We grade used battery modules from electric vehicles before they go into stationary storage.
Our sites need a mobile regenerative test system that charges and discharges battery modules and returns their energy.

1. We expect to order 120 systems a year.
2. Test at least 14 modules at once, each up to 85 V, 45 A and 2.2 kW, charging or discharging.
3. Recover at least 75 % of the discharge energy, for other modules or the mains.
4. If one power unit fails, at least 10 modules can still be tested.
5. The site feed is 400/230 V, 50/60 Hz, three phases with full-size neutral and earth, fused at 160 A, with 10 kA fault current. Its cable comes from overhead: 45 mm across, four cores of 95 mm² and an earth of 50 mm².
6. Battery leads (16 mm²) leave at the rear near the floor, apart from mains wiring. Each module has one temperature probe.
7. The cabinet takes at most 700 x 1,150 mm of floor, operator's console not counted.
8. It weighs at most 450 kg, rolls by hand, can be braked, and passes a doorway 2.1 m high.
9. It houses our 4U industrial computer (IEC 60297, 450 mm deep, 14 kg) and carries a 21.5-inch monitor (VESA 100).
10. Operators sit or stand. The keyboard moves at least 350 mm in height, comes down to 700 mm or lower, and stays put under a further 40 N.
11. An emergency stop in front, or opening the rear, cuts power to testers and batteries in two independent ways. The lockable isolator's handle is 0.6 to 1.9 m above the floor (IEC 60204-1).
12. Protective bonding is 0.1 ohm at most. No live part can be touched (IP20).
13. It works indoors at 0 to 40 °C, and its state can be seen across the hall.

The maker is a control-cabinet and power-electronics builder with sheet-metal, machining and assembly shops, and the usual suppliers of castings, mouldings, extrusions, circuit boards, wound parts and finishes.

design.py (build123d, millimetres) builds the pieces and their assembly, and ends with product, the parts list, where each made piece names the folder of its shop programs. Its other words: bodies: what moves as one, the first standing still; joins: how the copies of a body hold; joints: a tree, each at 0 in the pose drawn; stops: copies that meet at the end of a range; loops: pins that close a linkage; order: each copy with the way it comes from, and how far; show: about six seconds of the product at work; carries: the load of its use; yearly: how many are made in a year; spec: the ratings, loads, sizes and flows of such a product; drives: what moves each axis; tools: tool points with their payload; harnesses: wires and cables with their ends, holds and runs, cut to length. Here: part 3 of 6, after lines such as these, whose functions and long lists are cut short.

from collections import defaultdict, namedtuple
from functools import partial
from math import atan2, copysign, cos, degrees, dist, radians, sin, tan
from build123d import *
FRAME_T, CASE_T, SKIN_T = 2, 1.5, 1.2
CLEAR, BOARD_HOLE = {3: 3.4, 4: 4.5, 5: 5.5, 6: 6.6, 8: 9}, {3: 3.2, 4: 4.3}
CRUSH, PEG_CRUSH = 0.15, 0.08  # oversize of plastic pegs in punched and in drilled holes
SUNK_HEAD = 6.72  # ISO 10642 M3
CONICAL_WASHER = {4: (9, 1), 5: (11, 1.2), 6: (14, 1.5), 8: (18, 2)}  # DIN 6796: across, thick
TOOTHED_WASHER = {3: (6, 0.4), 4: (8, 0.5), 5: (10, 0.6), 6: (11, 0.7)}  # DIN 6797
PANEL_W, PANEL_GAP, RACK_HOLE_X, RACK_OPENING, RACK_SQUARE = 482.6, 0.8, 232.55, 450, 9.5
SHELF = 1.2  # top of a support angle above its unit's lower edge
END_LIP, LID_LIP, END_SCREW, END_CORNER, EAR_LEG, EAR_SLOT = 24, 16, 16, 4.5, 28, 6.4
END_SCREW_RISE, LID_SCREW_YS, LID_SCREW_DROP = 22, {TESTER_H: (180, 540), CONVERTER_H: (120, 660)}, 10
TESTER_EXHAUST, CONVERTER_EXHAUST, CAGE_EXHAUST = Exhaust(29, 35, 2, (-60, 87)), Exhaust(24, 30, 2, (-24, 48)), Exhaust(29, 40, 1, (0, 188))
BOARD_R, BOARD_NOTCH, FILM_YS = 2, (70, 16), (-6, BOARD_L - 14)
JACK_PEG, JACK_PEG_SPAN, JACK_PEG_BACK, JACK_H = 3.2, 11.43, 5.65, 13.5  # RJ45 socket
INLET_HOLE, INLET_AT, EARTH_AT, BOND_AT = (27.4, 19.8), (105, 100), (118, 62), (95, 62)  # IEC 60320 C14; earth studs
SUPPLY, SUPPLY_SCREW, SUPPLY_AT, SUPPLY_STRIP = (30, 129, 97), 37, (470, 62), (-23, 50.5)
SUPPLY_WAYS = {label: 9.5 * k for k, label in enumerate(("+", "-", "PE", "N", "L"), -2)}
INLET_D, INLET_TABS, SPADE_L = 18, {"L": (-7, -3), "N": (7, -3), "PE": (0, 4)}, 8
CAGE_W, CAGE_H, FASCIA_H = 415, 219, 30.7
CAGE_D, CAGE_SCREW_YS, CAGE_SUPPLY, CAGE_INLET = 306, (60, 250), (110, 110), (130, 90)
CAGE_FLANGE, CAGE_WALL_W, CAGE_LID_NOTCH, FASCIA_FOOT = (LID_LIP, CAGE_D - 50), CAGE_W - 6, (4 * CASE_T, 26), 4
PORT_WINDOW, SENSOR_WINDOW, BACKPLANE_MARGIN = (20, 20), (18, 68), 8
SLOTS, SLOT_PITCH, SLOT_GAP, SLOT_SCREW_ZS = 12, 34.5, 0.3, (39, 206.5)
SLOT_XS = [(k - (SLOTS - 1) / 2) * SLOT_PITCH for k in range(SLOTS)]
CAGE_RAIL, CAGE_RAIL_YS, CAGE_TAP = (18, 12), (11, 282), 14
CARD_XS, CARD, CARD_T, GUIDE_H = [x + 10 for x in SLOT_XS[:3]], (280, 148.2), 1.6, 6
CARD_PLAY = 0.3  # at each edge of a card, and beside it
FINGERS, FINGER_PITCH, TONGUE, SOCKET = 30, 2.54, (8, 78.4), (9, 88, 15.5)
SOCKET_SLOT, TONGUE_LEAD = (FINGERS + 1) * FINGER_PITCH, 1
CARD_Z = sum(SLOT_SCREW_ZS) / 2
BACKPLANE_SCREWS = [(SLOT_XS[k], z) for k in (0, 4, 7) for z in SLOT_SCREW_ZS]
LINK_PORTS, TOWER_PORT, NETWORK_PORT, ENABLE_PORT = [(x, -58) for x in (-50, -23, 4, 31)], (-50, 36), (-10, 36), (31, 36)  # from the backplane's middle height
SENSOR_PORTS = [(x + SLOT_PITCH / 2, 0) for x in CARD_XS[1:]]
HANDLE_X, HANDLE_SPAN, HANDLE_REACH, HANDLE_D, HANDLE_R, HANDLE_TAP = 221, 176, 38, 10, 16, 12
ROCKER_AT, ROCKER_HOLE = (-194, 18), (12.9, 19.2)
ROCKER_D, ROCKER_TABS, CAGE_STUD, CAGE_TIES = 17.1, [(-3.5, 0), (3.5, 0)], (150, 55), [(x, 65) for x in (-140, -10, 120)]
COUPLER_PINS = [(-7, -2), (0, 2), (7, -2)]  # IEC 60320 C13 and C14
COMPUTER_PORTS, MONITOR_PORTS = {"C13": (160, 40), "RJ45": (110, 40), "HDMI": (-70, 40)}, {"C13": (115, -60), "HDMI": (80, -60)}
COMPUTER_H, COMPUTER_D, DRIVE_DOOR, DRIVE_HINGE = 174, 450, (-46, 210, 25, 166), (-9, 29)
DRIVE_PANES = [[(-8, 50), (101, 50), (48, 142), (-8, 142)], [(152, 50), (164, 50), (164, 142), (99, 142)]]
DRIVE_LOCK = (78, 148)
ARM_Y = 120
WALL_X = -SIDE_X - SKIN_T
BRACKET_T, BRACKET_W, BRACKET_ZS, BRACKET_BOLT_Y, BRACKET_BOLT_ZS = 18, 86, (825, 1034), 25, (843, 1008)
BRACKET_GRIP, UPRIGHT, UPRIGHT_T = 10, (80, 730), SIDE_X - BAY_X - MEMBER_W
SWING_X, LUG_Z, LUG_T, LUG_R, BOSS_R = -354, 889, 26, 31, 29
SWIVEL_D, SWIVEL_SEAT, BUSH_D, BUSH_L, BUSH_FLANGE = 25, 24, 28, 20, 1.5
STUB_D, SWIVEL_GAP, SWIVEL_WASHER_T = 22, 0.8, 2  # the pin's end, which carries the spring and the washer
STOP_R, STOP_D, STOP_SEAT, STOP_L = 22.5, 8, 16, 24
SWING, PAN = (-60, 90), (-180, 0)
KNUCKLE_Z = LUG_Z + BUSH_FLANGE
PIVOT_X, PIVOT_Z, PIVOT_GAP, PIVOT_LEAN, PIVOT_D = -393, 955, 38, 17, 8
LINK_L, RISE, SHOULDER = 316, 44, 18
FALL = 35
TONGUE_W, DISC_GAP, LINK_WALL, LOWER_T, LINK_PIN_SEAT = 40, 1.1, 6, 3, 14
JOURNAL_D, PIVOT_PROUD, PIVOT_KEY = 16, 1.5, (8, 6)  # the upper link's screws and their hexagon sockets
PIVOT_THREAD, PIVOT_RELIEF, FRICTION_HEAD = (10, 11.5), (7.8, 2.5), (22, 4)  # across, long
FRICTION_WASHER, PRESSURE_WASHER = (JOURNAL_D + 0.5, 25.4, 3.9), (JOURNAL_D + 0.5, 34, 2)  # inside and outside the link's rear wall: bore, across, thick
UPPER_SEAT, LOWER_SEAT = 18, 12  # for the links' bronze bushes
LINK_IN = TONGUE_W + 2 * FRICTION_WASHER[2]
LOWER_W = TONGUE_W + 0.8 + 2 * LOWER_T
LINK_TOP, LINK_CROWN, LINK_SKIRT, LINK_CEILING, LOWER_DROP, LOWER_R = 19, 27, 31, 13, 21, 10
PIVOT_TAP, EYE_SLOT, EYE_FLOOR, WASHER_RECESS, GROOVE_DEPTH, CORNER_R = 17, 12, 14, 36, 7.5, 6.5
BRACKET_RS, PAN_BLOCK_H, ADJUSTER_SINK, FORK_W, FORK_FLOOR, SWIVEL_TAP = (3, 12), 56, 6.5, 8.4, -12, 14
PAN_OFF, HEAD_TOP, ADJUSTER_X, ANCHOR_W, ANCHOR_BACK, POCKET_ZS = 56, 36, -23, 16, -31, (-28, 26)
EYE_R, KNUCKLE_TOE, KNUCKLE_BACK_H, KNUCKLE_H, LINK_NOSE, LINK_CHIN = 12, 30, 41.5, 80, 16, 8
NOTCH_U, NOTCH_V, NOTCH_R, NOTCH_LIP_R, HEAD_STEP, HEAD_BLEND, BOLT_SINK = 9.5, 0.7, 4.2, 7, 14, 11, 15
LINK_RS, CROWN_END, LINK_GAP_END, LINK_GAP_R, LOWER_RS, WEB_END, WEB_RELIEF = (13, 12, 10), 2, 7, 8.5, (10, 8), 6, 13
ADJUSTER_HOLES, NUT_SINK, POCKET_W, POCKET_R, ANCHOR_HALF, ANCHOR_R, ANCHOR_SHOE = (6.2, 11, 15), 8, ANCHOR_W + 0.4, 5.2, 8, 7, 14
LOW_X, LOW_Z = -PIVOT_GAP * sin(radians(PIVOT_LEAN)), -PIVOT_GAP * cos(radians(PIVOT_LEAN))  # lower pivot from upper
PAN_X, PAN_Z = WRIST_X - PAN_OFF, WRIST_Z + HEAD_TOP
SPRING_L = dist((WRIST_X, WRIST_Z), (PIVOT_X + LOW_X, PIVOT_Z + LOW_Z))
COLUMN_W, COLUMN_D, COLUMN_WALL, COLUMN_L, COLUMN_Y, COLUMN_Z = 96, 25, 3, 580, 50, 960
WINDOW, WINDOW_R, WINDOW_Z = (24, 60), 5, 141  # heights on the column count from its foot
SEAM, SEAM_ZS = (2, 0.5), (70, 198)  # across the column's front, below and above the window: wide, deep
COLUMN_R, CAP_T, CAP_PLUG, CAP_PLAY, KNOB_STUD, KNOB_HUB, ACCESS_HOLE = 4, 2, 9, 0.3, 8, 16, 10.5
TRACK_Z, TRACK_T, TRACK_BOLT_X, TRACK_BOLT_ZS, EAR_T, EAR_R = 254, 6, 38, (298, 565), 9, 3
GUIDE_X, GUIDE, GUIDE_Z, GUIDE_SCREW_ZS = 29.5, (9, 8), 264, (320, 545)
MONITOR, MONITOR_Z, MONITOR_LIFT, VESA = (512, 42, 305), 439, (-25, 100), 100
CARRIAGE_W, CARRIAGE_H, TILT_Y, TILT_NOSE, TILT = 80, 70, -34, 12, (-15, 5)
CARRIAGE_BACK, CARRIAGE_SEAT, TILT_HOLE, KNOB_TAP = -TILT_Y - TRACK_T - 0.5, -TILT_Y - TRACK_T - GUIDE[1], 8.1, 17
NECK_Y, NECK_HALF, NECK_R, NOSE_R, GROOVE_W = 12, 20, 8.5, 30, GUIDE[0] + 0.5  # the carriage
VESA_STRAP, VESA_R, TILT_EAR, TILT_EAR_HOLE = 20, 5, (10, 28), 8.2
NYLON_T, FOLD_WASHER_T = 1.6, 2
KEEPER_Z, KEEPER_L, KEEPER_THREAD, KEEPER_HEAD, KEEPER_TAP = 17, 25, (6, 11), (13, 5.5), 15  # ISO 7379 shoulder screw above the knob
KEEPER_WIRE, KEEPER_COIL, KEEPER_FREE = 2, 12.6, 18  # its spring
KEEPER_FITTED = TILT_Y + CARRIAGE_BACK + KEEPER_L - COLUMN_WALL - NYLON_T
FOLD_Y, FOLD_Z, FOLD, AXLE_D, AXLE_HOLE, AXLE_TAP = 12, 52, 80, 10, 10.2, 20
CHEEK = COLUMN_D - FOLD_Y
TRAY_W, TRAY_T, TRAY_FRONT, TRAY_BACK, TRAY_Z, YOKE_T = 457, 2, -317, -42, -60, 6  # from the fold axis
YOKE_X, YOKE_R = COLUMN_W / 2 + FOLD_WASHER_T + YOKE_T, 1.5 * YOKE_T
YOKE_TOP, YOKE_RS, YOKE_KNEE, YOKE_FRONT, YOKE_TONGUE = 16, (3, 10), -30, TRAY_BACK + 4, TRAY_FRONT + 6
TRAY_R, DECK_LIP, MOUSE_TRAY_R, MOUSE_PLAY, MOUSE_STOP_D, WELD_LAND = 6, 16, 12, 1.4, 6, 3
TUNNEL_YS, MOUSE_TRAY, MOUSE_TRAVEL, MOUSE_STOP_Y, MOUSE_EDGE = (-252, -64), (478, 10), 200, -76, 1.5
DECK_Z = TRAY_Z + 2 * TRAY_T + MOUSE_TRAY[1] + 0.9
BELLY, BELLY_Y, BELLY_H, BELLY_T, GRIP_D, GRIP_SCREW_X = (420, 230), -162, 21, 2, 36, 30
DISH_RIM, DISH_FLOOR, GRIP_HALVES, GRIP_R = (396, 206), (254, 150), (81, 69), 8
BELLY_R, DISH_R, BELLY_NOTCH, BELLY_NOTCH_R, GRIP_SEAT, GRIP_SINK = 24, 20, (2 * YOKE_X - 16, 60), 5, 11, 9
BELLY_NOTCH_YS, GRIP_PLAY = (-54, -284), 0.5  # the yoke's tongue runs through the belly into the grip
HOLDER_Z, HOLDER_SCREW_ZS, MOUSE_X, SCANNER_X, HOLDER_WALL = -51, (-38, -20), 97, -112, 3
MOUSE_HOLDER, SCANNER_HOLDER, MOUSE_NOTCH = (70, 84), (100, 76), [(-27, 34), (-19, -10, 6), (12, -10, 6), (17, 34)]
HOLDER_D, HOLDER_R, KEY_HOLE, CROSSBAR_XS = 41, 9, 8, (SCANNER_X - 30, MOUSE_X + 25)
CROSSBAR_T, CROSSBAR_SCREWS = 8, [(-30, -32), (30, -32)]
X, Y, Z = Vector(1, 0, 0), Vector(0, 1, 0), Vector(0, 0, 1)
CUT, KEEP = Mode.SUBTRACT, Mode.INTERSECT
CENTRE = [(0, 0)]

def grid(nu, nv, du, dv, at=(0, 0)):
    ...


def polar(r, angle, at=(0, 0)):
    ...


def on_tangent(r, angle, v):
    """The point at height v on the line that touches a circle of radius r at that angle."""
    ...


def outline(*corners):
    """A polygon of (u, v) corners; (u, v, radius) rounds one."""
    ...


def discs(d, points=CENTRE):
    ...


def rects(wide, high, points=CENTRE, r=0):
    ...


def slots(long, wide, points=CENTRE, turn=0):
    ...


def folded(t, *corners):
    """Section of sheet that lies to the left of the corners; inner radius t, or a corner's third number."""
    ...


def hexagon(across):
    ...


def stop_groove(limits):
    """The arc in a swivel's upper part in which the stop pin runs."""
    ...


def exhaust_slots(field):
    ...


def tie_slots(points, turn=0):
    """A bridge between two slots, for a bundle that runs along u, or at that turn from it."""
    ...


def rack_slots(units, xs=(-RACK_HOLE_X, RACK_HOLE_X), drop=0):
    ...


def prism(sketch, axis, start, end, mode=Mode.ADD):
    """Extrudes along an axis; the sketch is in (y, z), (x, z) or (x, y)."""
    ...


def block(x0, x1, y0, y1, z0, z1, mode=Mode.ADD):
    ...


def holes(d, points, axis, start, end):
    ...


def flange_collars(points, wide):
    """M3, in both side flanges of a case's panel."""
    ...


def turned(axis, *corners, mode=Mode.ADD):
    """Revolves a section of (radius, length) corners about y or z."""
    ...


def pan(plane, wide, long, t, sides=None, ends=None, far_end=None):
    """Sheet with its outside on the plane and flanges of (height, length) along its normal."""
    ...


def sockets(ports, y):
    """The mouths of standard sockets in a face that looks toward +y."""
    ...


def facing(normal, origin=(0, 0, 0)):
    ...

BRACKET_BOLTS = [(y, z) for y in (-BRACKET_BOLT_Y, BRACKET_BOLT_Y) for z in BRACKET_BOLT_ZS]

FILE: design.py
def make_auxiliary_supply():
    with BuildPart() as supply:
        prism(rects(*SUPPLY[1:]), "x", -SUPPLY[0], 0)
        block(-SUPPLY[0], -16, SUPPLY_STRIP[1], SUPPLY[1] / 2, -40, 40, CUT)
        prism(rects(4, 4, [(SUPPLY_STRIP[0], z) for z in SUPPLY_WAYS.values()]), "y", SUPPLY_STRIP[1] - 8, SUPPLY_STRIP[1], CUT)
        holes(5, [(SUPPLY_STRIP[1] - 5, z) for z in SUPPLY_WAYS.values()], "x", -SUPPLY[0], 2 - SUPPLY[0])
        holes(3, grid(2, 1, 2 * SUPPLY_SCREW, 0), "x", -6, 0)
    return supply.part


def make_mains_inlet():
    wide, high = INLET_HOLE[0] - 0.2, INLET_HOLE[1] - 0.2
    with BuildPart() as inlet:
        prism(rects(31, 23, r=2), "y", 0, 3)
        prism(rects(wide, high), "y", -INLET_D, 0)
        prism(rects(0.8, 4.8, INLET_TABS.values()), "y", -INLET_D - SPADE_L, -INLET_D)
        prism(outline((-CASE_T, -high / 2 - 0.6), (-CASE_T, high / 2 + 0.6), (-8, high / 2), (-8, -high / 2)), "x", -5, 5)
        prism(outline((-12.2, -8), (12.2, -8), (12.2, 3), (7, 8), (-7, 8), (-12.2, 3)), "y", -14, 3, CUT)
        prism(rects(2, 4, COUPLER_PINS), "y", -14, -1)
    return inlet.part


# ======== Card cage ========

CAGE_RAILS = [(y, z) for y in CAGE_RAIL_YS for z in SLOT_SCREW_ZS]
CAGE_FLOOR_SCREWS = [(y, LID_SCREW_DROP) for y in CAGE_SCREW_YS]
CAGE_LID_SCREWS = [(y, CAGE_H - LID_SCREW_DROP) for y in CAGE_SCREW_YS]
CAGE_SUPPLY_SCREWS = grid(2, 1, 2 * SUPPLY_SCREW, 0, CAGE_SUPPLY)
HANDLE_ZS = (CAGE_H - HANDLE_SPAN) / 2, (CAGE_H + HANDLE_SPAN) / 2


def cage_side():
    inner = CAGE_W / 2
    with BuildPart() as side:
        prism(folded(FRAME_T, (0, CAGE_D), (0, 0), (PANEL_W / 2 - inner, 0)), "z", 0, CAGE_H)
        prism(rack_slots(5, [RACK_HOLE_X - inner], SHELF), "y", 0, FRAME_T, CUT)
        holes(CLEAR[4], [(HANDLE_X - inner, z) for z in HANDLE_ZS], "y", 0, FRAME_T)
        holes(CLEAR[4], CAGE_RAILS, "x", 0, FRAME_T)
        holes(CLEAR[3], CAGE_FLOOR_SCREWS + CAGE_LID_SCREWS, "x", 0, FRAME_T)
    return side.part


def make_cage_right_side():
    with BuildPart() as side:
        add(cage_side())
        holes(CLEAR[3], CAGE_SUPPLY_SCREWS, "x", 0, FRAME_T)
    return side.part


def make_cage_left_side():
    with BuildPart() as side:
        mirror(cage_side(), Plane.YZ)
    return side.part


def make_cage_shell():
    """Floor, fascia and rear wall."""
    with BuildPart() as shell:
        pan(facing(Z, (0, CAGE_D / 2, 0)), CAGE_W, CAGE_D, CASE_T, sides=CAGE_FLANGE, ends=(FASCIA_H, CAGE_WALL_W), far_end=(CAGE_H - CASE_T, CAGE_WALL_W))
        block(SLOT_GAP - CAGE_W / 2, CAGE_W / 2 - SLOT_GAP, 0, CASE_T, FASCIA_FOOT, FASCIA_H)
        flange_collars(CAGE_FLOOR_SCREWS, CAGE_W)
        prism(rects(*ROCKER_HOLE, [ROCKER_AT]), "y", 0, CASE_T, CUT)
        prism(rects(*INLET_HOLE, [CAGE_INLET]), "y", CAGE_D - CASE_T, CAGE_D, CUT)
        prism(tie_slots(CAGE_TIES), "z", 0, CASE_T, CUT)
        for window, ports in ((PORT_WINDOW, [*LINK_PORTS, NETWORK_PORT, TOWER_PORT, ENABLE_PORT]), (SENSOR_WINDOW, SENSOR_PORTS)):
            prism(rects(*window, [(x, CARD_Z + z) for x, z in ports]), "y", CAGE_D - CASE_T, CAGE_D, CUT)
        prism(exhaust_slots(CAGE_EXHAUST), "y", CAGE_D - CASE_T, CAGE_D, CUT)
    return shell.part


def make_cage_lid():
    with BuildPart() as lid:
        pan(facing(-Z, (0, CAGE_D / 2, CAGE_H)), CAGE_W, CAGE_D, CASE_T, sides=CAGE_FLANGE)
        prism(rects(*CAGE_LID_NOTCH, grid(2, 1, CAGE_W, 0, (0, CAGE_RAIL_YS[1]))), "z", CAGE_H - LID_LIP, CAGE_H, CUT)
        flange_collars(CAGE_LID_SCREWS, CAGE_W)
    return lid.part


def make_cage_rail():
    with BuildPart() as rail:
        prism(rects(*CAGE_RAIL), "x", -CAGE_W / 2, CAGE_W / 2)
        holes(3, [(x, 0) for x in SLOT_XS], "y", -CAGE_RAIL[0], CAGE_RAIL[0])
        holes(3, [(x, 0) for x in CARD_XS], "z", -CAGE_RAIL[1], CAGE_RAIL[1])
        for end in (-1, 1):
            holes(4, CENTRE, "x", end * CAGE_W / 2, end * (CAGE_W / 2 - CAGE_TAP))
    return rail.part


def make_slot_cover():
    with BuildPart() as cover:
        block((SLOT_GAP - SLOT_PITCH) / 2, (SLOT_PITCH - SLOT_GAP) / 2, 0, FRAME_T, FASCIA_H + SLOT_GAP, CAGE_H - CASE_T - SLOT_GAP)
        holes(CLEAR[3], [(0, z) for z in SLOT_SCREW_ZS], "y", 0, FRAME_T)
    return cover.part


def make_cage_handle():
    half = HANDLE_SPAN / 2
    with BuildPart() as handle:
        with BuildLine(Plane.YZ) as path:
            FilletPolyline((0, -half), (-HANDLE_REACH, -half), (-HANDLE_REACH, half), (0, half), radius=HANDLE_R)
        sweep(Plane.XZ * discs(HANDLE_D, [(0, -half)]), path.wire())
        holes(4, grid(1, 2, 0, HANDLE_SPAN), "y", -HANDLE_TAP, 0)
    return handle.part


def make_card_guide():
    span = CAGE_RAIL_YS[1] - CAGE_RAIL_YS[0]
    floor = (SLOT_SCREW_ZS[1] - SLOT_SCREW_ZS[0] - CAGE_RAIL[1] - CARD[1]) / 2 - CARD_PLAY
    with BuildPart() as guide:
        prism(rects(7, span + 10), "z", 0, GUIDE_H)
        prism(rects(CARD_T + CARD_PLAY, span + 10), "z", floor, GUIDE_H, CUT)
        prism(discs(3 + PEG_CRUSH, grid(1, 2, 0, span)), "z", -5, 0)
    return guide.part


def make_card():
    shoulder = CARD[0] - TONGUE[0]
    half = [(0, -CARD[1] / 2, 1), (shoulder, -CARD[1] / 2, 1), (shoulder, -TONGUE[1] / 2, 1), (CARD[0] - TONGUE_LEAD, -TONGUE[1] / 2), (CARD[0], TONGUE_LEAD - TONGUE[1] / 2)]
    with BuildPart() as card:
        prism(outline(*half, *[(c[0], -c[1], *c[2:]) for c in half[::-1]]), "z", 0, CARD_T)
    return card.part


def make_card_socket():
    with BuildPart() as socket:
        prism(rects(*SOCKET[:2]), "y", -SOCKET[2], 0)
        prism(rects(CARD_T, SOCKET_SLOT), "y", -SOCKET[2], TONGUE[0] - 1 - SOCKET[2], CUT)
    return socket.part


def make_backplane():
    (left, low), (right, high) = BACKPLANE_SCREWS[0], BACKPLANE_SCREWS[-1]
    with BuildPart() as board:
        prism(rects(right - left + 2 * BACKPLANE_MARGIN, high - low + CAGE_RAIL[1], [((left + right) / 2, 0)], BOARD_R), "z", 0, CARD_T)
        holes(BOARD_HOLE[3], [(x, z - CARD_Z) for x, z in BACKPLANE_SCREWS], "z", 0, CARD_T)
        holes(JACK_PEG, grid(2, 1, JACK_PEG_SPAN, 0, (NETWORK_PORT[0], NETWORK_PORT[1] + 3)), "z", 0, CARD_T)
    return board.part


def make_rocker_switch():
    with BuildPart() as switch:
        prism(rects(21, 15, r=1), "z", 0, 2)
        prism(rects(19, 12.7), "z", -11, 0)
        prism(outline((-10.1, -CASE_T), (10.1, -CASE_T), (9.5, -7), (-9.5, -7)), "y", -3, 3)
        prism(outline((-8.3, 2), (8.3, 2), (8.3, 5), (-8.3, 3)), "y", -5, 5)
        prism(rects(0.8, 4.8, ROCKER_TABS), "z", -ROCKER_D, -11)
    return switch.part


# ======== Industrial computer ========

COMPUTER_VENTS = grid(8, 2, 13, 49, (-121.5, 97.5))
COMPUTER_FACE = -12


def make_computer():
    x0, x1, z0, z1 = DRIVE_DOOR
    with BuildPart() as case:
        block(-213, 213, COMPUTER_FACE, COMPUTER_D, 0, COMPUTER_H)
        block(-PANEL_W / 2, PANEL_W / 2, 0, FRAME_T, 0, COMPUTER_H)
        prism(rack_slots(4, drop=SHELF), "y", 0, FRAME_T, CUT)
        for side in (-1, 1):
            prism(folded(9, (0, 154), (-40, 154), (-40, 20), (0, 20)), "x", side * 216, side * 226)
        block(x0 - 1, x1 + 1, COMPUTER_FACE, -3, z0 - 2, z1 + 1, CUT)
        prism(discs(3, [DRIVE_HINGE]), "x", x0 - 1, x1 + 1)
        prism(rects(148, 41, grid(1, 3, 0, 43, (84, 98))), "y", -3, -1, CUT)  # drive bays
        prism(rects(10, 39, COMPUTER_VENTS), "y", COMPUTER_FACE, COMPUTER_FACE + 2, CUT)
        add(make_computer_filter(), mode=CUT)
        prism(rects(14, 16, [(-199, 36)]), "y", COMPUTER_FACE, COMPUTER_FACE + 8, CUT)
        holes(11, [(-180, 34)], "y", COMPUTER_FACE, COMPUTER_FACE + 8)
        block(-199, -180, COMPUTER_FACE + 6, COMPUTER_FACE + 8, 32, 36, CUT)
        holes(8, [(-160, 34), (-140, 34)], "y", COMPUTER_FACE, COMPUTER_FACE + 3)
        prism(rects(12, 90, grid(7, 1, 20.3, 0, (-131, 105))), "y", COMPUTER_D - 3, COMPUTER_D, CUT)  # card slots and supply fan
        holes(76, [(160, 110)], "y", COMPUTER_D - 3, COMPUTER_D)
        sockets(COMPUTER_PORTS.items(), COMPUTER_D)
    return case.part


def computer_port(kind):
    return COMPUTER_PORTS[kind][0], COMPUTER_D, COMPUTER_PORTS[kind][1]


def make_computer_filter():
    with BuildPart() as mat:
        prism(rects(110, 96, [(-121.5, 97.5)]), "y", COMPUTER_FACE + 2, COMPUTER_FACE + 6)
    return mat.part


def make_computer_ports():
    with BuildPart() as ports:
        prism(rects(14, 16, [(-199, 36)]), "y", COMPUTER_FACE, COMPUTER_FACE + 8)
        prism(discs(11, [(-180, 34)]), "y", COMPUTER_FACE, COMPUTER_FACE + 8)
        block(-199, -180, COMPUTER_FACE + 6, COMPUTER_FACE + 8, 32, 36)
        prism(rects(12, 4.5, grid(1, 2, 0, 8, (-199, 36))), "y", COMPUTER_FACE, COMPUTER_FACE + 5, CUT)
    return ports.part


def make_drive_door():
    x0, x1, z0, z1 = DRIVE_DOOR
    with BuildPart() as door:
        prism(rects(8, z1 - z0, [(DRIVE_HINGE[0], (z0 + z1) / 2)], 3), "x", x0, x1)
        holes(3.1, [DRIVE_HINGE], "x", x0, x1)
        for pane in DRIVE_PANES:
            prism(outline(*[(*c, 2) for c in pane]), "y", -13, -5, CUT)
        add(make_drive_window(), mode=CUT)
        holes(12, [DRIVE_LOCK], "y", -13, -9)
        block(10, 200, -13, -11.5, 159, 162, CUT)
    return door.part


def make_drive_window():
    with BuildPart() as window:
        block(-11, 167, -8, -5, 47, 145)
        for pane in DRIVE_PANES:
            prism(outline(*[(*c, 2) for c in pane]), "y", -11.5, -8)
    return window.part


def make_drive_lock():
    with BuildPart() as lock:
        turned("y", (0, -9), (6, -9), (6, -13), (9, -13), (8, -17), (0, -17))
        prism(rects(4, 15, r=1), "y", -24, -17)
    return lock.part


# ======== Sit-stand arm ========

BRACKET_BACK = WALL_X - SWING_X
BRACKET_FACE, BRACKET_ENDS = BRACKET_BACK - BRACKET_T, [z - LUG_Z for z in BRACKET_ZS]
BRACKET_HOLES = [(y, z - LUG_Z) for y, z in BRACKET_BOLTS]
UPPER_PIVOT = PIVOT_X - SWING_X, PIVOT_Z - KNUCKLE_Z
HEAD_BOTTOM, LINK_HALF = LOW_Z - EYE_R, LINK_IN / 2 + LINK_WALL
LOWER_HOLE, LINK_EYES = PIVOT_D + 0.1, [(0, 0), (-LINK_L, 0)]
PIVOT_JOURNAL = LINK_HALF - TONGUE_W / 2 + PIVOT_PROUD
FRICTION_JOURNAL = LINK_HALF - TONGUE_W / 2 + PRESSURE_WASHER[2] + DISC_GAP
JOURNAL_END, SWIVEL_END = 0.5 - BUSH_FLANGE - BUSH_L, -BUSH_FLANGE - BUSH_L - SWIVEL_GAP
PAN_FRONT = COLUMN_Y + COLUMN_D - ARM_Y
PAN_BOLTS = grid(2, 1, 2 * TRACK_BOLT_X, 0, (0, COLUMN_Z + TRACK_BOLT_ZS[0] - PAN_Z - BUSH_FLANGE))
PRESS, PIN_PRESS, PIN_SLIP, RUNNING, LEAD_IN = 0.06, 0.04, 0.02, 0.06, 0.8  # on the diameter; a pin's chamfer
STOP_HOLE = STOP_D - PIN_PRESS
UPPER_BUSH, LOWER_BUSH = (JOURNAL_D, UPPER_SEAT + PIN_PRESS, LINK_WALL), (LOWER_HOLE, LOWER_SEAT + PIN_PRESS, LOWER_T)
JOURNAL_R, KEY_DRILL = (JOURNAL_D - RUNNING) / 2, PIVOT_KEY[0] - 0.2
KEY_DEPTH = PIVOT_KEY[1] + LEAD_IN + KEY_DRILL / 2 * tan(radians(20))  # to the drill's point


def leaning(u, v):
    """A point of the knuckle, given from its upper pivot across and along the line of its pivots."""
    return polar(v, 90 - PIVOT_LEAN, polar(u, -PIVOT_LEAN, UPPER_PIVOT))


def tongue_up_to(u):
    """All of the knuckle's side from its tip to a line that leans with the pivots."""
    tip, low, high = -2 * EYE_R, -PIVOT_GAP - 2 * EYE_R, 2 * EYE_R
    return outline(leaning(tip, low), leaning(u, low), leaning(u, high), leaning(tip, high))


def swivel_bore(x, top, bottom):
    """The seats of a swivel's bush and stop pin, and the recess for its washer"""
    holes(BUSH_D, [(x, 0)], "z", bottom, top)
    holes(WASHER_RECESS, [(x, 0)], "z", bottom, top - BUSH_L)
    holes(STOP_HOLE, [(x - STOP_R, 0)], "z", top - STOP_SEAT, top)


def swivel_seat(limits):
    """The seat of a swivel's pin and the groove of its stop"""
    holes(SWIVEL_D, CENTRE, "z", 0, SWIVEL_SEAT)
    prism(stop_groove(limits), "z", 0, GROOVE_DEPTH, CUT)

def make_wall_bracket():
    """Origin on the swing axis, at the lug's top."""
    back, face, (low, high) = BRACKET_BACK, BRACKET_FACE, BRACKET_ENDS
    with BuildPart() as bracket:
        prism(outline((back, low), (back, high), (face, high, BRACKET_RS[1]), (face, low, BRACKET_RS[0])), "y", -BRACKET_W / 2, BRACKET_W / 2)
        prism(discs(2 * LUG_R), "z", -LUG_T, 0)
        block(0, face, -LUG_R, LUG_R, -LUG_T, 0)
        swivel_bore(0, 0, -LUG_T)
        holes(CLEAR[8], BRACKET_HOLES, "x", face, back)
        holes(BOLT_SINK, BRACKET_HOLES, "x", face, back - BRACKET_GRIP)
    return bracket.part


def make_knuckle():
    """Origin on the swing axis, underneath. Its slanted shoulder stops the upper link at both ends of the lift."""
    chin = -PIVOT_GAP - EYE_R
    notch = [(SHOULDER, EYE_R + 0.3, 0.5), (SHOULDER, NOTCH_V, NOTCH_R), (NOTCH_U, NOTCH_V, NOTCH_R), (NOTCH_U, EYE_R, NOTCH_LIP_R)]
    tongue = [(-EYE_R, EYE_R, EYE_R), (-EYE_R, chin, EYE_R), (SHOULDER + 2, chin, CORNER_R)]
    side = outline((-KNUCKLE_TOE, 0), (BOSS_R, 0), (BOSS_R, KNUCKLE_BACK_H), *[(*leaning(u, v), r) for u, v, r in notch + tongue])
    with BuildPart() as knuckle:
        prism(discs(2 * BOSS_R), "z", 0, KNUCKLE_H)
        block(-KNUCKLE_H, 0, -BOSS_R, BOSS_R, 0, KNUCKLE_H)
        prism(side, "y", -BOSS_R, BOSS_R, KEEP)
        for cheek in (-1, 1):
            prism(tongue_up_to(SHOULDER), "y", cheek * TONGUE_W / 2, cheek * BOSS_R, CUT)
        prism(tongue_up_to(EYE_FLOOR), "y", -EYE_SLOT / 2, EYE_SLOT / 2, CUT)  # for the gas spring's eye
        holes(PIVOT_THREAD[0], [UPPER_PIVOT], "y", -TONGUE_W, TONGUE_W)
        holes(PIVOT_D, [leaning(0, -PIVOT_GAP)], "y", -TONGUE_W, TONGUE_W)
        swivel_seat(SWING)
    return knuckle.part


def make_upper_link():
    """Origin on the pivot in the knuckle; the link runs toward -x."""
    up, down, half = RISE - PIVOT_LEAN, -FALL - PIVOT_LEAN, LINK_HALF
    heel, crest = polar(SHOULDER / cos(radians((up - down) / 2)), (up + down) / 2), on_tangent(SHOULDER, up, LINK_TOP)
    crown_end, tip = -LINK_L - CROWN_END, -LINK_L - LINK_NOSE
    nose = [(*corner, r) for corner, r in zip(((tip, LINK_TOP), (tip, -LINK_CHIN), (LINK_NOSE - LINK_L, -LINK_SKIRT)), LINK_RS)]
    with BuildPart() as link:
        prism(outline(crest, *nose, on_tangent(SHOULDER, down, -LINK_SKIRT), (*heel, SHOULDER + 2)), "y", -half, half)
        with BuildSketch(Plane.XZ):
            with BuildLine():
                ThreePointArc(crest, ((crest[0] + crown_end) / 2, LINK_CROWN), (crown_end, LINK_TOP))
                Line((crown_end, LINK_TOP), crest)
            make_face()
        extrude(amount=half, both=True)
        block(tip, 2 * SHOULDER, -LINK_IN / 2, LINK_IN / 2, -LINK_SKIRT, LINK_CEILING, CUT)
        prism(rects(2 * (LINK_NOSE + LINK_GAP_END), LINK_IN, [(tip, 0)], LINK_GAP_R), "z", 0, LINK_CROWN, CUT)  # clears the head
        holes(UPPER_SEAT, LINK_EYES, "y", -half, half)
    return link.part


def make_lower_link():
    half = LOWER_W / 2
    end = [(-WEB_END, -LOWER_DROP), (-WEB_END, -WEB_RELIEF), (LOWER_R, -LOWER_R, LOWER_RS[1]), (LOWER_R, LOWER_R, LOWER_RS[0])]
    side = outline(*end, *[(-LINK_L - c[0], *c[1:]) for c in end[::-1]])
    with BuildPart() as link:
        prism(folded(LOWER_T, (-half, LOWER_R), (-half, -LOWER_DROP), (half, -LOWER_DROP), (half, LOWER_R)), "x", -LINK_L - LOWER_R, LOWER_R)
        prism(side, "y", -half, half, KEEP)
        holes(LOWER_SEAT, LINK_EYES, "y", -half, half)
    return link.part


def journal_screw(*top):
    """Origin on its shoulder, which is drawn tight on the tongue; the upper link turns on its journal. top: the corners of its outer end."""
    (d, long), (neck, relief), (key, deep), high = PIVOT_THREAD, PIVOT_RELIEF, PIVOT_KEY, top[-1][1]
    with BuildPart() as screw:
        turned("z", (0, -long), (d / 2 - LEAD_IN, -long), (d / 2, LEAD_IN - long), (d / 2, -relief), (neck / 2, -relief), (neck / 2, 0), (JOURNAL_R, 0), *top,
               (KEY_DRILL / 2, high), (KEY_DRILL / 2, high - deep - LEAD_IN), (0, high - KEY_DEPTH))
        prism(hexagon(key), "z", high - deep, high, CUT)
    return screw.part


def make_pivot_screw():
    return journal_screw((JOURNAL_R, PIVOT_JOURNAL - LEAD_IN), (JOURNAL_R - LEAD_IN, PIVOT_JOURNAL))


def make_friction_screw():
    """As it is screwed home, its head presses the disc spring from outside the link"""
    r, high = FRICTION_HEAD[0] / 2, FRICTION_JOURNAL + FRICTION_HEAD[1]
    return journal_screw((JOURNAL_R, FRICTION_JOURNAL), (r, FRICTION_JOURNAL), (r, high - LEAD_IN), (r - LEAD_IN, high))


def make_upper_bush():
    return ring(*UPPER_BUSH)


def make_lower_bush():
    return ring(*LOWER_BUSH)


def make_link_pin():
    """Slips through the tongue until its thicker end is pressed in"""
    slip, seat, step = (PIVOT_D - PIN_SLIP) / 2, (PIVOT_D + PIN_PRESS) / 2, LOWER_W - LINK_PIN_SEAT
    with BuildPart() as pin:
        turned("z", (0, 0), (slip - LEAD_IN / 2, 0), (slip, LEAD_IN), (slip, step), (seat, step), (seat, LOWER_W), (0, LOWER_W))
    return pin.part


def make_arm_head():
    """Origin on the upper link's pivot"""
    bottom, half = HEAD_BOTTOM, TONGUE_W / 2
    nose = [(*on_tangent(EYE_R, -PIVOT_LEAN, z), EYE_R) for z in (bottom, EYE_R)]
    with BuildPart() as head:
        prism(outline((-PAN_OFF, HEAD_TOP), (-PAN_OFF, bottom), *nose, (-HEAD_STEP, EYE_R, CORNER_R), (-HEAD_STEP, HEAD_TOP)), "y", -half, half)
        prism(discs(2 * BOSS_R, [(-PAN_OFF, 0)]), "z", bottom, HEAD_TOP)
        fillet([e for e in head.edges().filter_by(Axis.Z) if -PAN_OFF < e.center().X < BOSS_R - PAN_OFF], HEAD_BLEND)
        swivel_bore(-PAN_OFF, HEAD_TOP, bottom)
        prism(rects(POCKET_W, POCKET_ZS[1] - POCKET_ZS[0], [(0, sum(POCKET_ZS) / 2)], POCKET_R), "x", ANCHOR_BACK, 2 * EYE_R, CUT)
        holes(ADJUSTER_HOLES[0], [(ADJUSTER_X, 0)], "z", bottom, HEAD_TOP)
        holes(ADJUSTER_HOLES[1], [(ADJUSTER_X, 0)], "z", HEAD_TOP - ADJUSTER_SINK, HEAD_TOP)
        holes(ADJUSTER_HOLES[2], [(ADJUSTER_X, 0)], "z", bottom, bottom + NUT_SINK)
        for cheek in (-1, 1):
            holes(PIVOT_THREAD[0], CENTRE, "y", cheek * half, cheek * (half - PIVOT_TAP))
        holes(PIVOT_D, [(LOW_X, LOW_Z)], "y", -half, half)
    return head.part


def make_spring_anchor():
    """The adjusting screw moves it up for a heavier load; its tall back leans on the pocket's floor, and spares the screw the spring's moment"""
    half = ANCHOR_HALF
    with BuildPart() as anchor:
        prism(outline((ANCHOR_BACK, -half), (half, -half, ANCHOR_R), (half, half, ANCHOR_R), (ANCHOR_BACK, ANCHOR_SHOE)), "y", -ANCHOR_W / 2, ANCHOR_W / 2)
        block(FORK_FLOOR, half, -FORK_W / 2, FORK_W / 2, -half, ANCHOR_SHOE, CUT)
        holes(PIVOT_D, CENTRE, "y", -ANCHOR_W, ANCHOR_W)
        holes(6, [(ADJUSTER_X, 0)], "z", -half, ANCHOR_SHOE)
    return anchor.part


def spring_eye(x, toward):
    prism(discs(15, [(x, 0)]), "y", -4, 4)
    block(x, x + toward * 25, -4, 4, -4.5, 4.5)
    holes(PIVOT_D + 0.1, [(x, 0)], "y", -4, 4)


def make_gas_spring_tube():
    with BuildPart() as tube:
        spring_eye(0, 1)
        prism(discs(22), "x", 25, 215)
        holes(10.1, CENTRE, "x", 100, 215)
    return tube.part


def make_gas_spring_rod():
    with BuildPart() as rod:
        spring_eye(SPRING_L, -1)
        prism(discs(10), "x", 160, SPRING_L - 20)
    return rod.part


def make_friction_washer():
    return ring(*FRICTION_WASHER)


def make_pressure_washer():
    return ring(*PRESSURE_WASHER)


def disc_spring(bore, outside, thick, gap):
    """Drawn 0.2 higher than the gap in which it is pressed."""
    high = gap + 0.2
    with BuildPart() as spring:
        turned("z", (bore / 2, 0), (outside / 2, high - thick), (outside / 2, high), (bore / 2, thick))
    return spring.part


def make_disc_spring():
    return disc_spring(16.3, 31.5, 0.8, DISC_GAP)


def make_swivel_spring():
    return disc_spring(22.4, 34.6, 0.5, SWIVEL_GAP)


def make_swivel_pin():
    """Pressed in above z = 0; below, the screw draws the washer tight on its end."""
    journal, seat, end = (SWIVEL_D - RUNNING) / 2, (SWIVEL_D + PRESS) / 2, SWIVEL_END
    with BuildPart() as pin:
        turned("z", (0, end), (STUB_D / 2, end), (STUB_D / 2, JOURNAL_END), (journal - LEAD_IN / 2, JOURNAL_END), (journal, JOURNAL_END + LEAD_IN),
               (journal, 0), (seat, 0), (seat, SWIVEL_SEAT - LEAD_IN), (seat - LEAD_IN / 2, SWIVEL_SEAT), (0, SWIVEL_SEAT))
        holes(6, CENTRE, "z", end, end + SWIVEL_TAP)
    return pin.part


def make_swivel_bush():
    with BuildPart() as bush:
        turned("z", (SWIVEL_D / 2, -BUSH_L), (BUSH_D / 2, -BUSH_L), (BUSH_D / 2, 0), (17.5, 0), (17.5, BUSH_FLANGE), (SWIVEL_D / 2, BUSH_FLANGE))
    return bush.part


def make_pan_block():
    front, ear, half = PAN_FRONT, PAN_FRONT + EAR_T, COLUMN_W / 2 - 3
    with BuildPart() as pan_block:
        prism(outline((-half, front), (half, front), (half, ear), (BOSS_R, ear, EAR_R), (BOSS_R, 0), (-BOSS_R, 0), (-BOSS_R, ear, EAR_R), (-half, ear)), "z", 0, PAN_BLOCK_H)
        prism(discs(2 * BOSS_R), "z", 0, PAN_BLOCK_H)
        holes(CLEAR[6], PAN_BOLTS, "y", front, ear)
        swivel_seat(PAN)
    return pan_block.part


BLOCK_BOLTS, TRACK_BOLTS = (grid(2, 1, 2 * TRACK_BOLT_X, 0, (0, z)) for z in TRACK_BOLT_ZS)
CROSSBAR_HOLES = [(x, FOLD_Z + z) for x, z in CROSSBAR_SCREWS]
GUIDE_SCREWS = [(x, z) for x in (-GUIDE_X, GUIDE_X) for z in GUIDE_SCREW_ZS]


def knob_slot(d=KNOB_STUD):
    """The knob stops on its lower end, the keeper on its upper."""
    low, high = MONITOR_LIFT[0], MONITOR_LIFT[1] + KEEPER_Z
    return slots(high - low + d, d + 0.4, [(0, MONITOR_Z + (low + high) / 2)], 90)


def make_column():
    """The knob and the short screws pass through one wall, and clamp the other."""
    middle, front, rear = [(0, COLUMN_D / 2)], (0, COLUMN_WALL), (COLUMN_D - COLUMN_WALL, COLUMN_D)
    with BuildPart() as column:
        prism(rects(COLUMN_W, COLUMN_D, middle, COLUMN_R), "z", 0, COLUMN_L)
        prism(rects(COLUMN_W - 2 * COLUMN_WALL, COLUMN_D - 2 * COLUMN_WALL, middle, COLUMN_R - COLUMN_WALL), "z", 0, COLUMN_L, CUT)
        prism(rects(*WINDOW, [(0, WINDOW_Z)], WINDOW_R), "y", 0, COLUMN_D, CUT)
        prism(rects(COLUMN_W, SEAM[0], [(0, z) for z in SEAM_ZS]), "y", 0, SEAM[1], CUT)
        prism(knob_slot(), "y", *front, CUT)
        prism(knob_slot(KNOB_HUB + 0.6), "y", *rear, CUT)
        holes(CLEAR[6], BLOCK_BOLTS, "y", 0, COLUMN_D)
        holes(AXLE_HOLE, [(FOLD_Y, FOLD_Z)], "x", -COLUMN_W, COLUMN_W)
        for points, clamped, passed in ((TRACK_BOLTS, front, rear), (CROSSBAR_HOLES, rear, front)):
            holes(CLEAR[5], points, "y", *clamped)
            holes(ACCESS_HOLE, points, "y", *passed)
    return column.part


def make_column_cap():
    wide, deep = COLUMN_W - 2 * COLUMN_WALL, COLUMN_D - 2 * COLUMN_WALL
    with BuildPart() as cap:
        prism(rects(COLUMN_W, COLUMN_D, r=COLUMN_R), "z", 0, CAP_T)
        prism(rects(wide - CAP_PLAY, deep - CAP_PLAY, r=CAP_T), "z", -CAP_PLUG, 0)
        prism(rects(wide - 2 * CAP_T, deep - 2 * CAP_T, r=CAP_T), "z", -CAP_PLUG, 0, CUT)
    return cap.part


def make_track_plate():
    with BuildPart() as plate:
        prism(rects(COLUMN_W, COLUMN_L - TRACK_Z, [(0, (COLUMN_L + TRACK_Z) / 2)], COLUMN_R), "y", -TRACK_T, 0)
        prism(knob_slot(), "y", -TRACK_T, 0, CUT)
        holes(6, BLOCK_BOLTS, "y", -TRACK_T, 0)
        holes(5, TRACK_BOLTS, "y", -TRACK_T, 0)
        holes(3, GUIDE_SCREWS, "y", -TRACK_T, 0)
    return plate.part


def countersinks(points, y):
    """For ISO 10642 M3, in a face that looks toward -y."""
    with Locations(*[Plane.XZ.offset(-y).location * Pos(*p) for p in points]):
        CounterSinkHole(CLEAR[3] / 2, SUNK_HEAD / 2, depth=10, counter_sink_angle=90)


def make_guide_strip():
    with BuildPart() as strip:
        block(-GUIDE[0] / 2, GUIDE[0] / 2, -GUIDE[1], 0, GUIDE_Z, COLUMN_L)
        countersinks([(0, z) for z in GUIDE_SCREW_ZS], -GUIDE[1])
    return strip.part


def make_carriage():
    """Origin on the tilt axis; the two flats of its nose stop the tilt"""
    back, seat, half = CARRIAGE_BACK, CARRIAGE_SEAT, CARRIAGE_H / 2
    up, down = 180 + TILT[0], 180 + TILT[1]
    tip = polar(TILT_NOSE / cos(radians((down - up) / 2)), (up + down) / 2)
    section = outline((back, -half), (back, half), (NECK_Y, half), (NECK_Y, NECK_HALF, NECK_R), on_tangent(TILT_NOSE, up, NECK_HALF), (*tip, NOSE_R),
                      on_tangent(TILT_NOSE, down, -NECK_HALF), (NECK_Y, -NECK_HALF, NECK_R), (NECK_Y, -half))
    with BuildPart() as carriage:
        prism(section, "x", -CARRIAGE_W / 2, CARRIAGE_W / 2)
        prism(rects(GROOVE_W, CARRIAGE_H, grid(2, 1, 2 * GUIDE_X, 0)), "y", seat, back, CUT)
        holes(TILT_HOLE, CENTRE, "x", -CARRIAGE_W, CARRIAGE_W)
        holes(KNOB_STUD, CENTRE, "y", back - KNOB_TAP, back)
        holes(KEEPER_THREAD[0], [(0, KEEPER_Z)], "y", back - KEEPER_TAP, back)
    return carriage.part


def make_keeper_screw():
    """Keeps the carriage on its track with the knob out"""
    (d, long), (across, high) = KEEPER_THREAD, KEEPER_HEAD
    with BuildPart() as screw:
        turned("z", (0, -long), (d / 2, -long), (d / 2, 0), (KNOB_STUD / 2, 0), (KNOB_STUD / 2, KEEPER_L), (across / 2, KEEPER_L), (across / 2, KEEPER_L + high), (0, KEEPER_L + high))
        prism(hexagon(4), "z", KEEPER_L + 2, KEEPER_L + high, CUT)
    return screw.part


def make_keeper_spring():
    """Presses with 160 N, so that friction of 65 N holds the monitor's 33 N while the knob is slack"""
    return ring(KEEPER_COIL - 2 * KEEPER_WIRE, KEEPER_COIL, KEEPER_FITTED)


VESA_X = CARRIAGE_W / 2 + NYLON_T + FRAME_T
VESA_Y = -TILT_NOSE - FRAME_T


def make_monitor_bracket():
    with BuildPart() as bracket:
        pan(facing(Y, (0, VESA_Y, 0)), 2 * VESA_X, VESA, FRAME_T, sides=(TILT_EAR[0] - VESA_Y, TILT_EAR[1]))
        prism(rects(VESA + VESA_STRAP, VESA_STRAP, grid(1, 2, 0, VESA), VESA_R), "y", VESA_Y, -TILT_NOSE)
        holes(CLEAR[4], grid(2, 2, VESA, VESA), "y", VESA_Y, -TILT_NOSE)  # VESA 100
        holes(TILT_EAR_HOLE, CENTRE, "x", -VESA_X, VESA_X)
    return bracket.part


def make_clamp_knob():
    with BuildPart() as knob:
        turned("y", (0, -20), (KNOB_STUD / 2, -20), (KNOB_STUD / 2, 0), (KNOB_HUB / 2, 0), (KNOB_HUB / 2, 34), (20, 36), (20, 47, 3), (0, 47))
        holes(12, [polar(22, 60 * k) for k in range(6)], "y", 32, 47)
    return knob.part


SCREEN, SCREEN_Z = (483, 271), 5
SCREEN_LAP, SCREEN_ROOM = 5, 1.5  # behind the bezel


def screen_outline(more):
    return rects(SCREEN[0] + 2 * more, SCREEN[1] + 2 * more, [(0, SCREEN_Z)])


def make_monitor():
    """Origin in the middle of its VESA face."""
    wide, deep, high = MONITOR
    with BuildPart() as monitor:
        prism(rects(wide, high, r=4), "y", -deep, 16 - deep)
        loft([Plane.XZ.offset(deep - 16) * rects(wide - 30, high - 24, r=20).face(), Plane.XZ * rects(300, 180, r=20).face()])
        prism(screen_outline(0), "y", -deep, 1.5 - deep, CUT)
        prism(screen_outline(SCREEN_LAP + SCREEN_ROOM), "y", 1.5 - deep, 3 - deep, CUT)
        prism(rects(8, 3, grid(5, 1, 14, 0, (180, 9 - high / 2))), "y", -deep - 0.6, -deep)
        holes(4, grid(2, 2, VESA, VESA), "y", -11, 0)
        sockets(MONITOR_PORTS.items(), 0)
    return monitor.part


def make_screen():
    with BuildPart() as screen:
        prism(screen_outline(SCREEN_LAP), "y", 1.5 - MONITOR[1], 3 - MONITOR[1])
    return screen.part


# ======== Keyboard tray: the origin of its pieces is on the fold axis ========

AXLE_HALF, TONGUE_HALF = YOKE_X - 1, YOKE_X - YOKE_T - YOKE_R
GRIP_SCREWS, MOUSE_STOP = grid(2, 1, 2 * GRIP_SCREW_X, 0, (0, TRAY_FRONT + GRIP_D / 2)), [(0, MOUSE_STOP_Y)]


def make_tray_yoke():
    """The cheeks' rear edges meet the crossbar, level and folded; the tongue carries the floor as far as the grip."""
    under, front = TRAY_Z - YOKE_T, YOKE_FRONT
    with BuildPart() as yoke:
        prism(folded(YOKE_T, (-YOKE_X, YOKE_TOP), (-YOKE_X, under, YOKE_R), (YOKE_X, under, YOKE_R), (YOKE_X, YOKE_TOP)), "y", front, CHEEK)
        prism(outline((front, under), (CHEEK, under), (CHEEK, YOKE_TOP, YOKE_RS[0]), (-CHEEK, YOKE_TOP, YOKE_RS[1]), (front, YOKE_KNEE)), "x", -YOKE_X, YOKE_X, KEEP)
        block(-TONGUE_HALF, TONGUE_HALF, YOKE_TONGUE, front, under, TRAY_Z)
        holes(4, GRIP_SCREWS, "z", under, TRAY_Z)
        holes(MOUSE_STOP_D, MOUSE_STOP, "z", under, TRAY_Z)
        holes(AXLE_HOLE, CENTRE, "x", -YOKE_X, YOKE_X)
    return yoke.part


def make_fold_axle():
    """Bright bar, a little shorter than the yoke is wide, so that its screws squeeze the washers."""
    with BuildPart() as axle:
        prism(discs(AXLE_D), "x", -AXLE_HALF, AXLE_HALF)
        chamfer(axle.edges().filter_by(GeomType.CIRCLE), LEAD_IN / 2)
        for end in (-1, 1):
            holes(6, CENTRE, "x", end * AXLE_HALF, end * (AXLE_HALF - AXLE_TAP))
    return axle.part


def make_tray_floor():
    """Its tab is welded in between the yoke's cheeks, and doubles the tongue's root."""
    faces = TRAY_Z, TRAY_Z + TRAY_T
    with BuildPart() as floor:
        prism(rects(TRAY_W, TRAY_BACK - TRAY_FRONT, [(0, (TRAY_BACK + TRAY_FRONT) / 2)], TRAY_R), "z", *faces)
        block(WELD_LAND - TONGUE_HALF, TONGUE_HALF - WELD_LAND, TRAY_BACK, CHEEK - WELD_LAND, *faces)
        holes(CLEAR[4], GRIP_SCREWS, "z", *faces)
        holes(CLEAR[MOUSE_STOP_D], MOUSE_STOP, "z", *faces)
    return floor.part


def make_tray_deck():
    (front, back), low, high = TUNNEL_YS, TRAY_Z + TRAY_T, DECK_Z - TRAY_T
    with BuildPart() as deck:
        prism(folded(TRAY_T, (front - DECK_LIP, low), (front, low), (front, high), (back, high), (back, low), (back + DECK_LIP, low)), "x", -TRAY_W / 2, TRAY_W / 2)
    return deck.part


def make_mouse_tray():
    (front, back), (long, thick), low = TUNNEL_YS, MOUSE_TRAY, TRAY_Z + TRAY_T
    with BuildPart() as tray:
        prism(rects(long, back - front - MOUSE_PLAY, [(0, (front + back) / 2)], MOUSE_TRAY_R), "z", low, low + thick)
        chamfer(tray.edges().group_by(Axis.Z)[-1], MOUSE_EDGE)
        prism(slots(2 * MOUSE_TRAVEL + MOUSE_STOP_D, MOUSE_STOP_D + 1, MOUSE_STOP), "z", low, low + thick, CUT)
    return tray.part


def belly_dish(lift):
    """The belly's outside; lifted by its thickness, its inside."""
    with BuildPart() as dish:
        loft([Pos(0, BELLY_Y, TRAY_Z - drop + lift) * rects(*size, r=DISH_R).face() for size, drop in ((DISH_RIM, BELLY_T), (DISH_FLOOR, BELLY_H))])
    return dish.part


def make_tray_belly():
    with BuildPart() as belly:
        prism(rects(*BELLY, [(0, BELLY_Y)], BELLY_R), "z", TRAY_Z - BELLY_T, TRAY_Z)
        add(belly_dish(0))
        add(belly_dish(BELLY_T), mode=CUT)
        prism(rects(*BELLY_NOTCH, [(0, y) for y in BELLY_NOTCH_YS], BELLY_NOTCH_R), "z", TRAY_Z - BELLY_H, TRAY_Z, CUT)
    return belly.part


def make_tray_grip():
    low, (root, foot) = TRAY_Z - BELLY_H, GRIP_HALVES
    with BuildPart() as grip:
        prism(outline((-root, TRAY_Z), (-foot, low, GRIP_R), (foot, low, GRIP_R), (root, TRAY_Z)), "y", TRAY_FRONT, TRAY_FRONT + GRIP_D)
        block(-TONGUE_HALF - GRIP_PLAY, TONGUE_HALF + GRIP_PLAY, YOKE_TONGUE - GRIP_PLAY, TRAY_FRONT + GRIP_D, TRAY_Z - YOKE_T, TRAY_Z, CUT)
        holes(CLEAR[4], GRIP_SCREWS, "z", low, TRAY_Z)
        holes(GRIP_SINK, GRIP_SCREWS, "z", low, TRAY_Z - GRIP_SEAT)
    return grip.part


def make_wrist_rest():
    low = TRAY_Z + TRAY_T
    with BuildPart() as rest:
        block(-TRAY_W / 2, TRAY_W / 2, TRAY_FRONT, TUNNEL_YS[0] - DECK_LIP - 1, low, low + 39)
        fillet(rest.edges().group_by(Axis.Z)[-1], 14)
    return rest.part


def make_keyboard():
    """Origin under the middle of its front edge."""
    pitch, slope = 19, 3
    keys = grid(15, 4, pitch, pitch, (-72, 62)) + grid(13, 1, 22, 0, (-72, 120)) + grid(3, 3, pitch, pitch, (105, 101)) + grid(3, 1, pitch, 0, (105, 14.5))
    keys += [(105, 33.5)] + grid(4, 5, pitch, pitch, (178, 52.5)) + grid(3, 1, 23, 0, (-182, 14.5)) + grid(4, 1, 23, 0, (26, 14.5))
    with BuildPart() as keyboard:
        prism(outline((0, 0), (138, 0), (138, 24 + 138 * tan(radians(slope)), 3), (0, 24, 3)), "x", -222, 222)
        for caps in (rects(15, 15, keys), rects(118, 15, [(-84, 14.5)])):
            extrude(Pos(Z=23) * Rot(X=slope) * caps, amount=9)
    return keyboard.part


HOLDER_SCREWS = [(x, z) for x in (MOUSE_X, SCANNER_X) for z in HOLDER_SCREW_ZS]


def make_crossbar():
    with BuildPart() as bar:
        block(*CROSSBAR_XS, CHEEK, CHEEK + CROSSBAR_T, HOLDER_Z, -CHEEK * tan(radians(FOLD / 2)))
        holes(5, CROSSBAR_SCREWS, "y", CHEEK, CHEEK + CROSSBAR_T)
        holes(3, HOLDER_SCREWS, "y", CHEEK, CHEEK + CROSSBAR_T)
    return bar.part


def holder(wide, high):
    """An open pocket on the crossbar; the key reaches its screws through the front."""
    deep, wall = HOLDER_D, HOLDER_WALL
    middle, screws = [(0, CHEEK - deep / 2)], [(0, z) for z in HOLDER_SCREW_ZS]
    with BuildPart() as pocket:
        prism(rects(wide, deep, middle, HOLDER_R), "z", HOLDER_Z, HOLDER_Z + high)
        prism(rects(wide - 2 * wall, deep - 2 * wall, middle, HOLDER_R - wall), "z", HOLDER_Z + wall, HOLDER_Z + high, CUT)
        countersinks(screws, CHEEK - wall)
        holes(KEY_HOLE, screws, "y", CHEEK - deep, CHEEK - deep + wall)
    return pocket.part


def make_mouse_holder():
    with BuildPart() as pocket:
        add(holder(*MOUSE_HOLDER))
        prism(outline(*MOUSE_NOTCH), "y", CHEEK - HOLDER_D, CHEEK - HOLDER_D + HOLDER_R, CUT)
    return pocket.part


def make_scanner_holder():
    return holder(*SCANNER_HOLDER)


def make_mouse():
    """Stands on its nose; origin under it, on its sole."""
    with BuildPart() as mouse:
        prism(outline((-26, 0, 16), (26, 0, 16), (30, 100, 26), (-30, 100, 26)), "y", -31, 0)
        fillet(mouse.edges().group_by(Axis.Y)[0], 14)
        fillet(mouse.edges().group_by(Axis.Y)[-1], 4)
    return mouse.part


# ======== Standard parts ========

def ring(bore, outside, thick):
    with BuildPart() as washer:
        prism(discs(outside), "z", 0, thick)
        holes(bore, CENTRE, "z", 0, thick)
    return washer.part


def pan_screw(d, long):
    across, high = {3: (5.6, 2.4), 4: (8, 3.1), 4.8: (9.1, 4), 5: (9.5, 3.7), 6: (12, 4.6)}[d]
    with BuildPart() as screw:
        turned("z", (0, -long), (d / 2, -long), (d / 2, 0), (across / 2, 0), (across / 2, 0.5 * high), (0.3 * across, high), (0, high))
        prism(rects(0.5 * across, 0.2 * d), "z", 0.45 * high, high, CUT)
        prism(rects(0.2 * d, 0.5 * across), "z", 0.45 * high, high, CUT)
    return screw.part


def cap_screw(d, long):
    across, key = {4: (7, 3), 5: (8.5, 4), 6: (10, 5), 8: (13, 6)}[d]
    with BuildPart() as screw:
        turned("z", (0, -long), (d / 2, -long), (d / 2, 0), (across / 2, 0), (across / 2, d), (0, d))
        prism(hexagon(key), "z", 0.45 * d, d, CUT)
    return screw.part


def sunk_screw(long):
    with BuildPart() as screw:
        turned("z", (0, -long), (1.5, -long), (1.5, 1.5 - SUNK_HEAD / 2), (SUNK_HEAD / 2, 0), (0, 0))
        prism(hexagon(2), "z", -1.3, 0, CUT)
    return screw.part


def hex_bolt(d, long):
    across, high = {5: (8, 3.5), 6: (10, 4), 8: (13, 5.3)}[d]
    with BuildPart() as bolt:
        prism(hexagon(across), "z", 0, high)
        prism(discs(d), "z", -long, 0)
    return bolt.part


def with_conical_washer(screw, d):
    """DIN 6900-5: the washer is captive under the head, and is drawn pressed flat."""
    across, thick = CONICAL_WASHER[d]
    with BuildPart() as unit:
        add(Pos(Z=thick) * screw)
        prism(discs(across), "z", 0, thick)
    return unit.part


def nut(d, across, high, collar=0):
    with BuildPart() as piece:
        prism(hexagon(across), "z", 0, high)
        if collar:
            prism(discs(0.9 * across), "z", high, high + collar)
        holes(d, CENTRE, "z", 0, high + collar)
    return piece.part


def with_toothed_washer(fastener, d):
    """The captive washer's teeth lock it, and bite through paint."""
    across, thick = TOOTHED_WASHER[d]
    with BuildPart() as unit:
        add(ring(d, across, thick))
        holes(d / 4, [polar(across / 2, 30 * k + 15) for k in range(12)], "z", 0, thick)
        add(Pos(Z=thick) * Rot(Z=30) * fastener)
    return unit.part
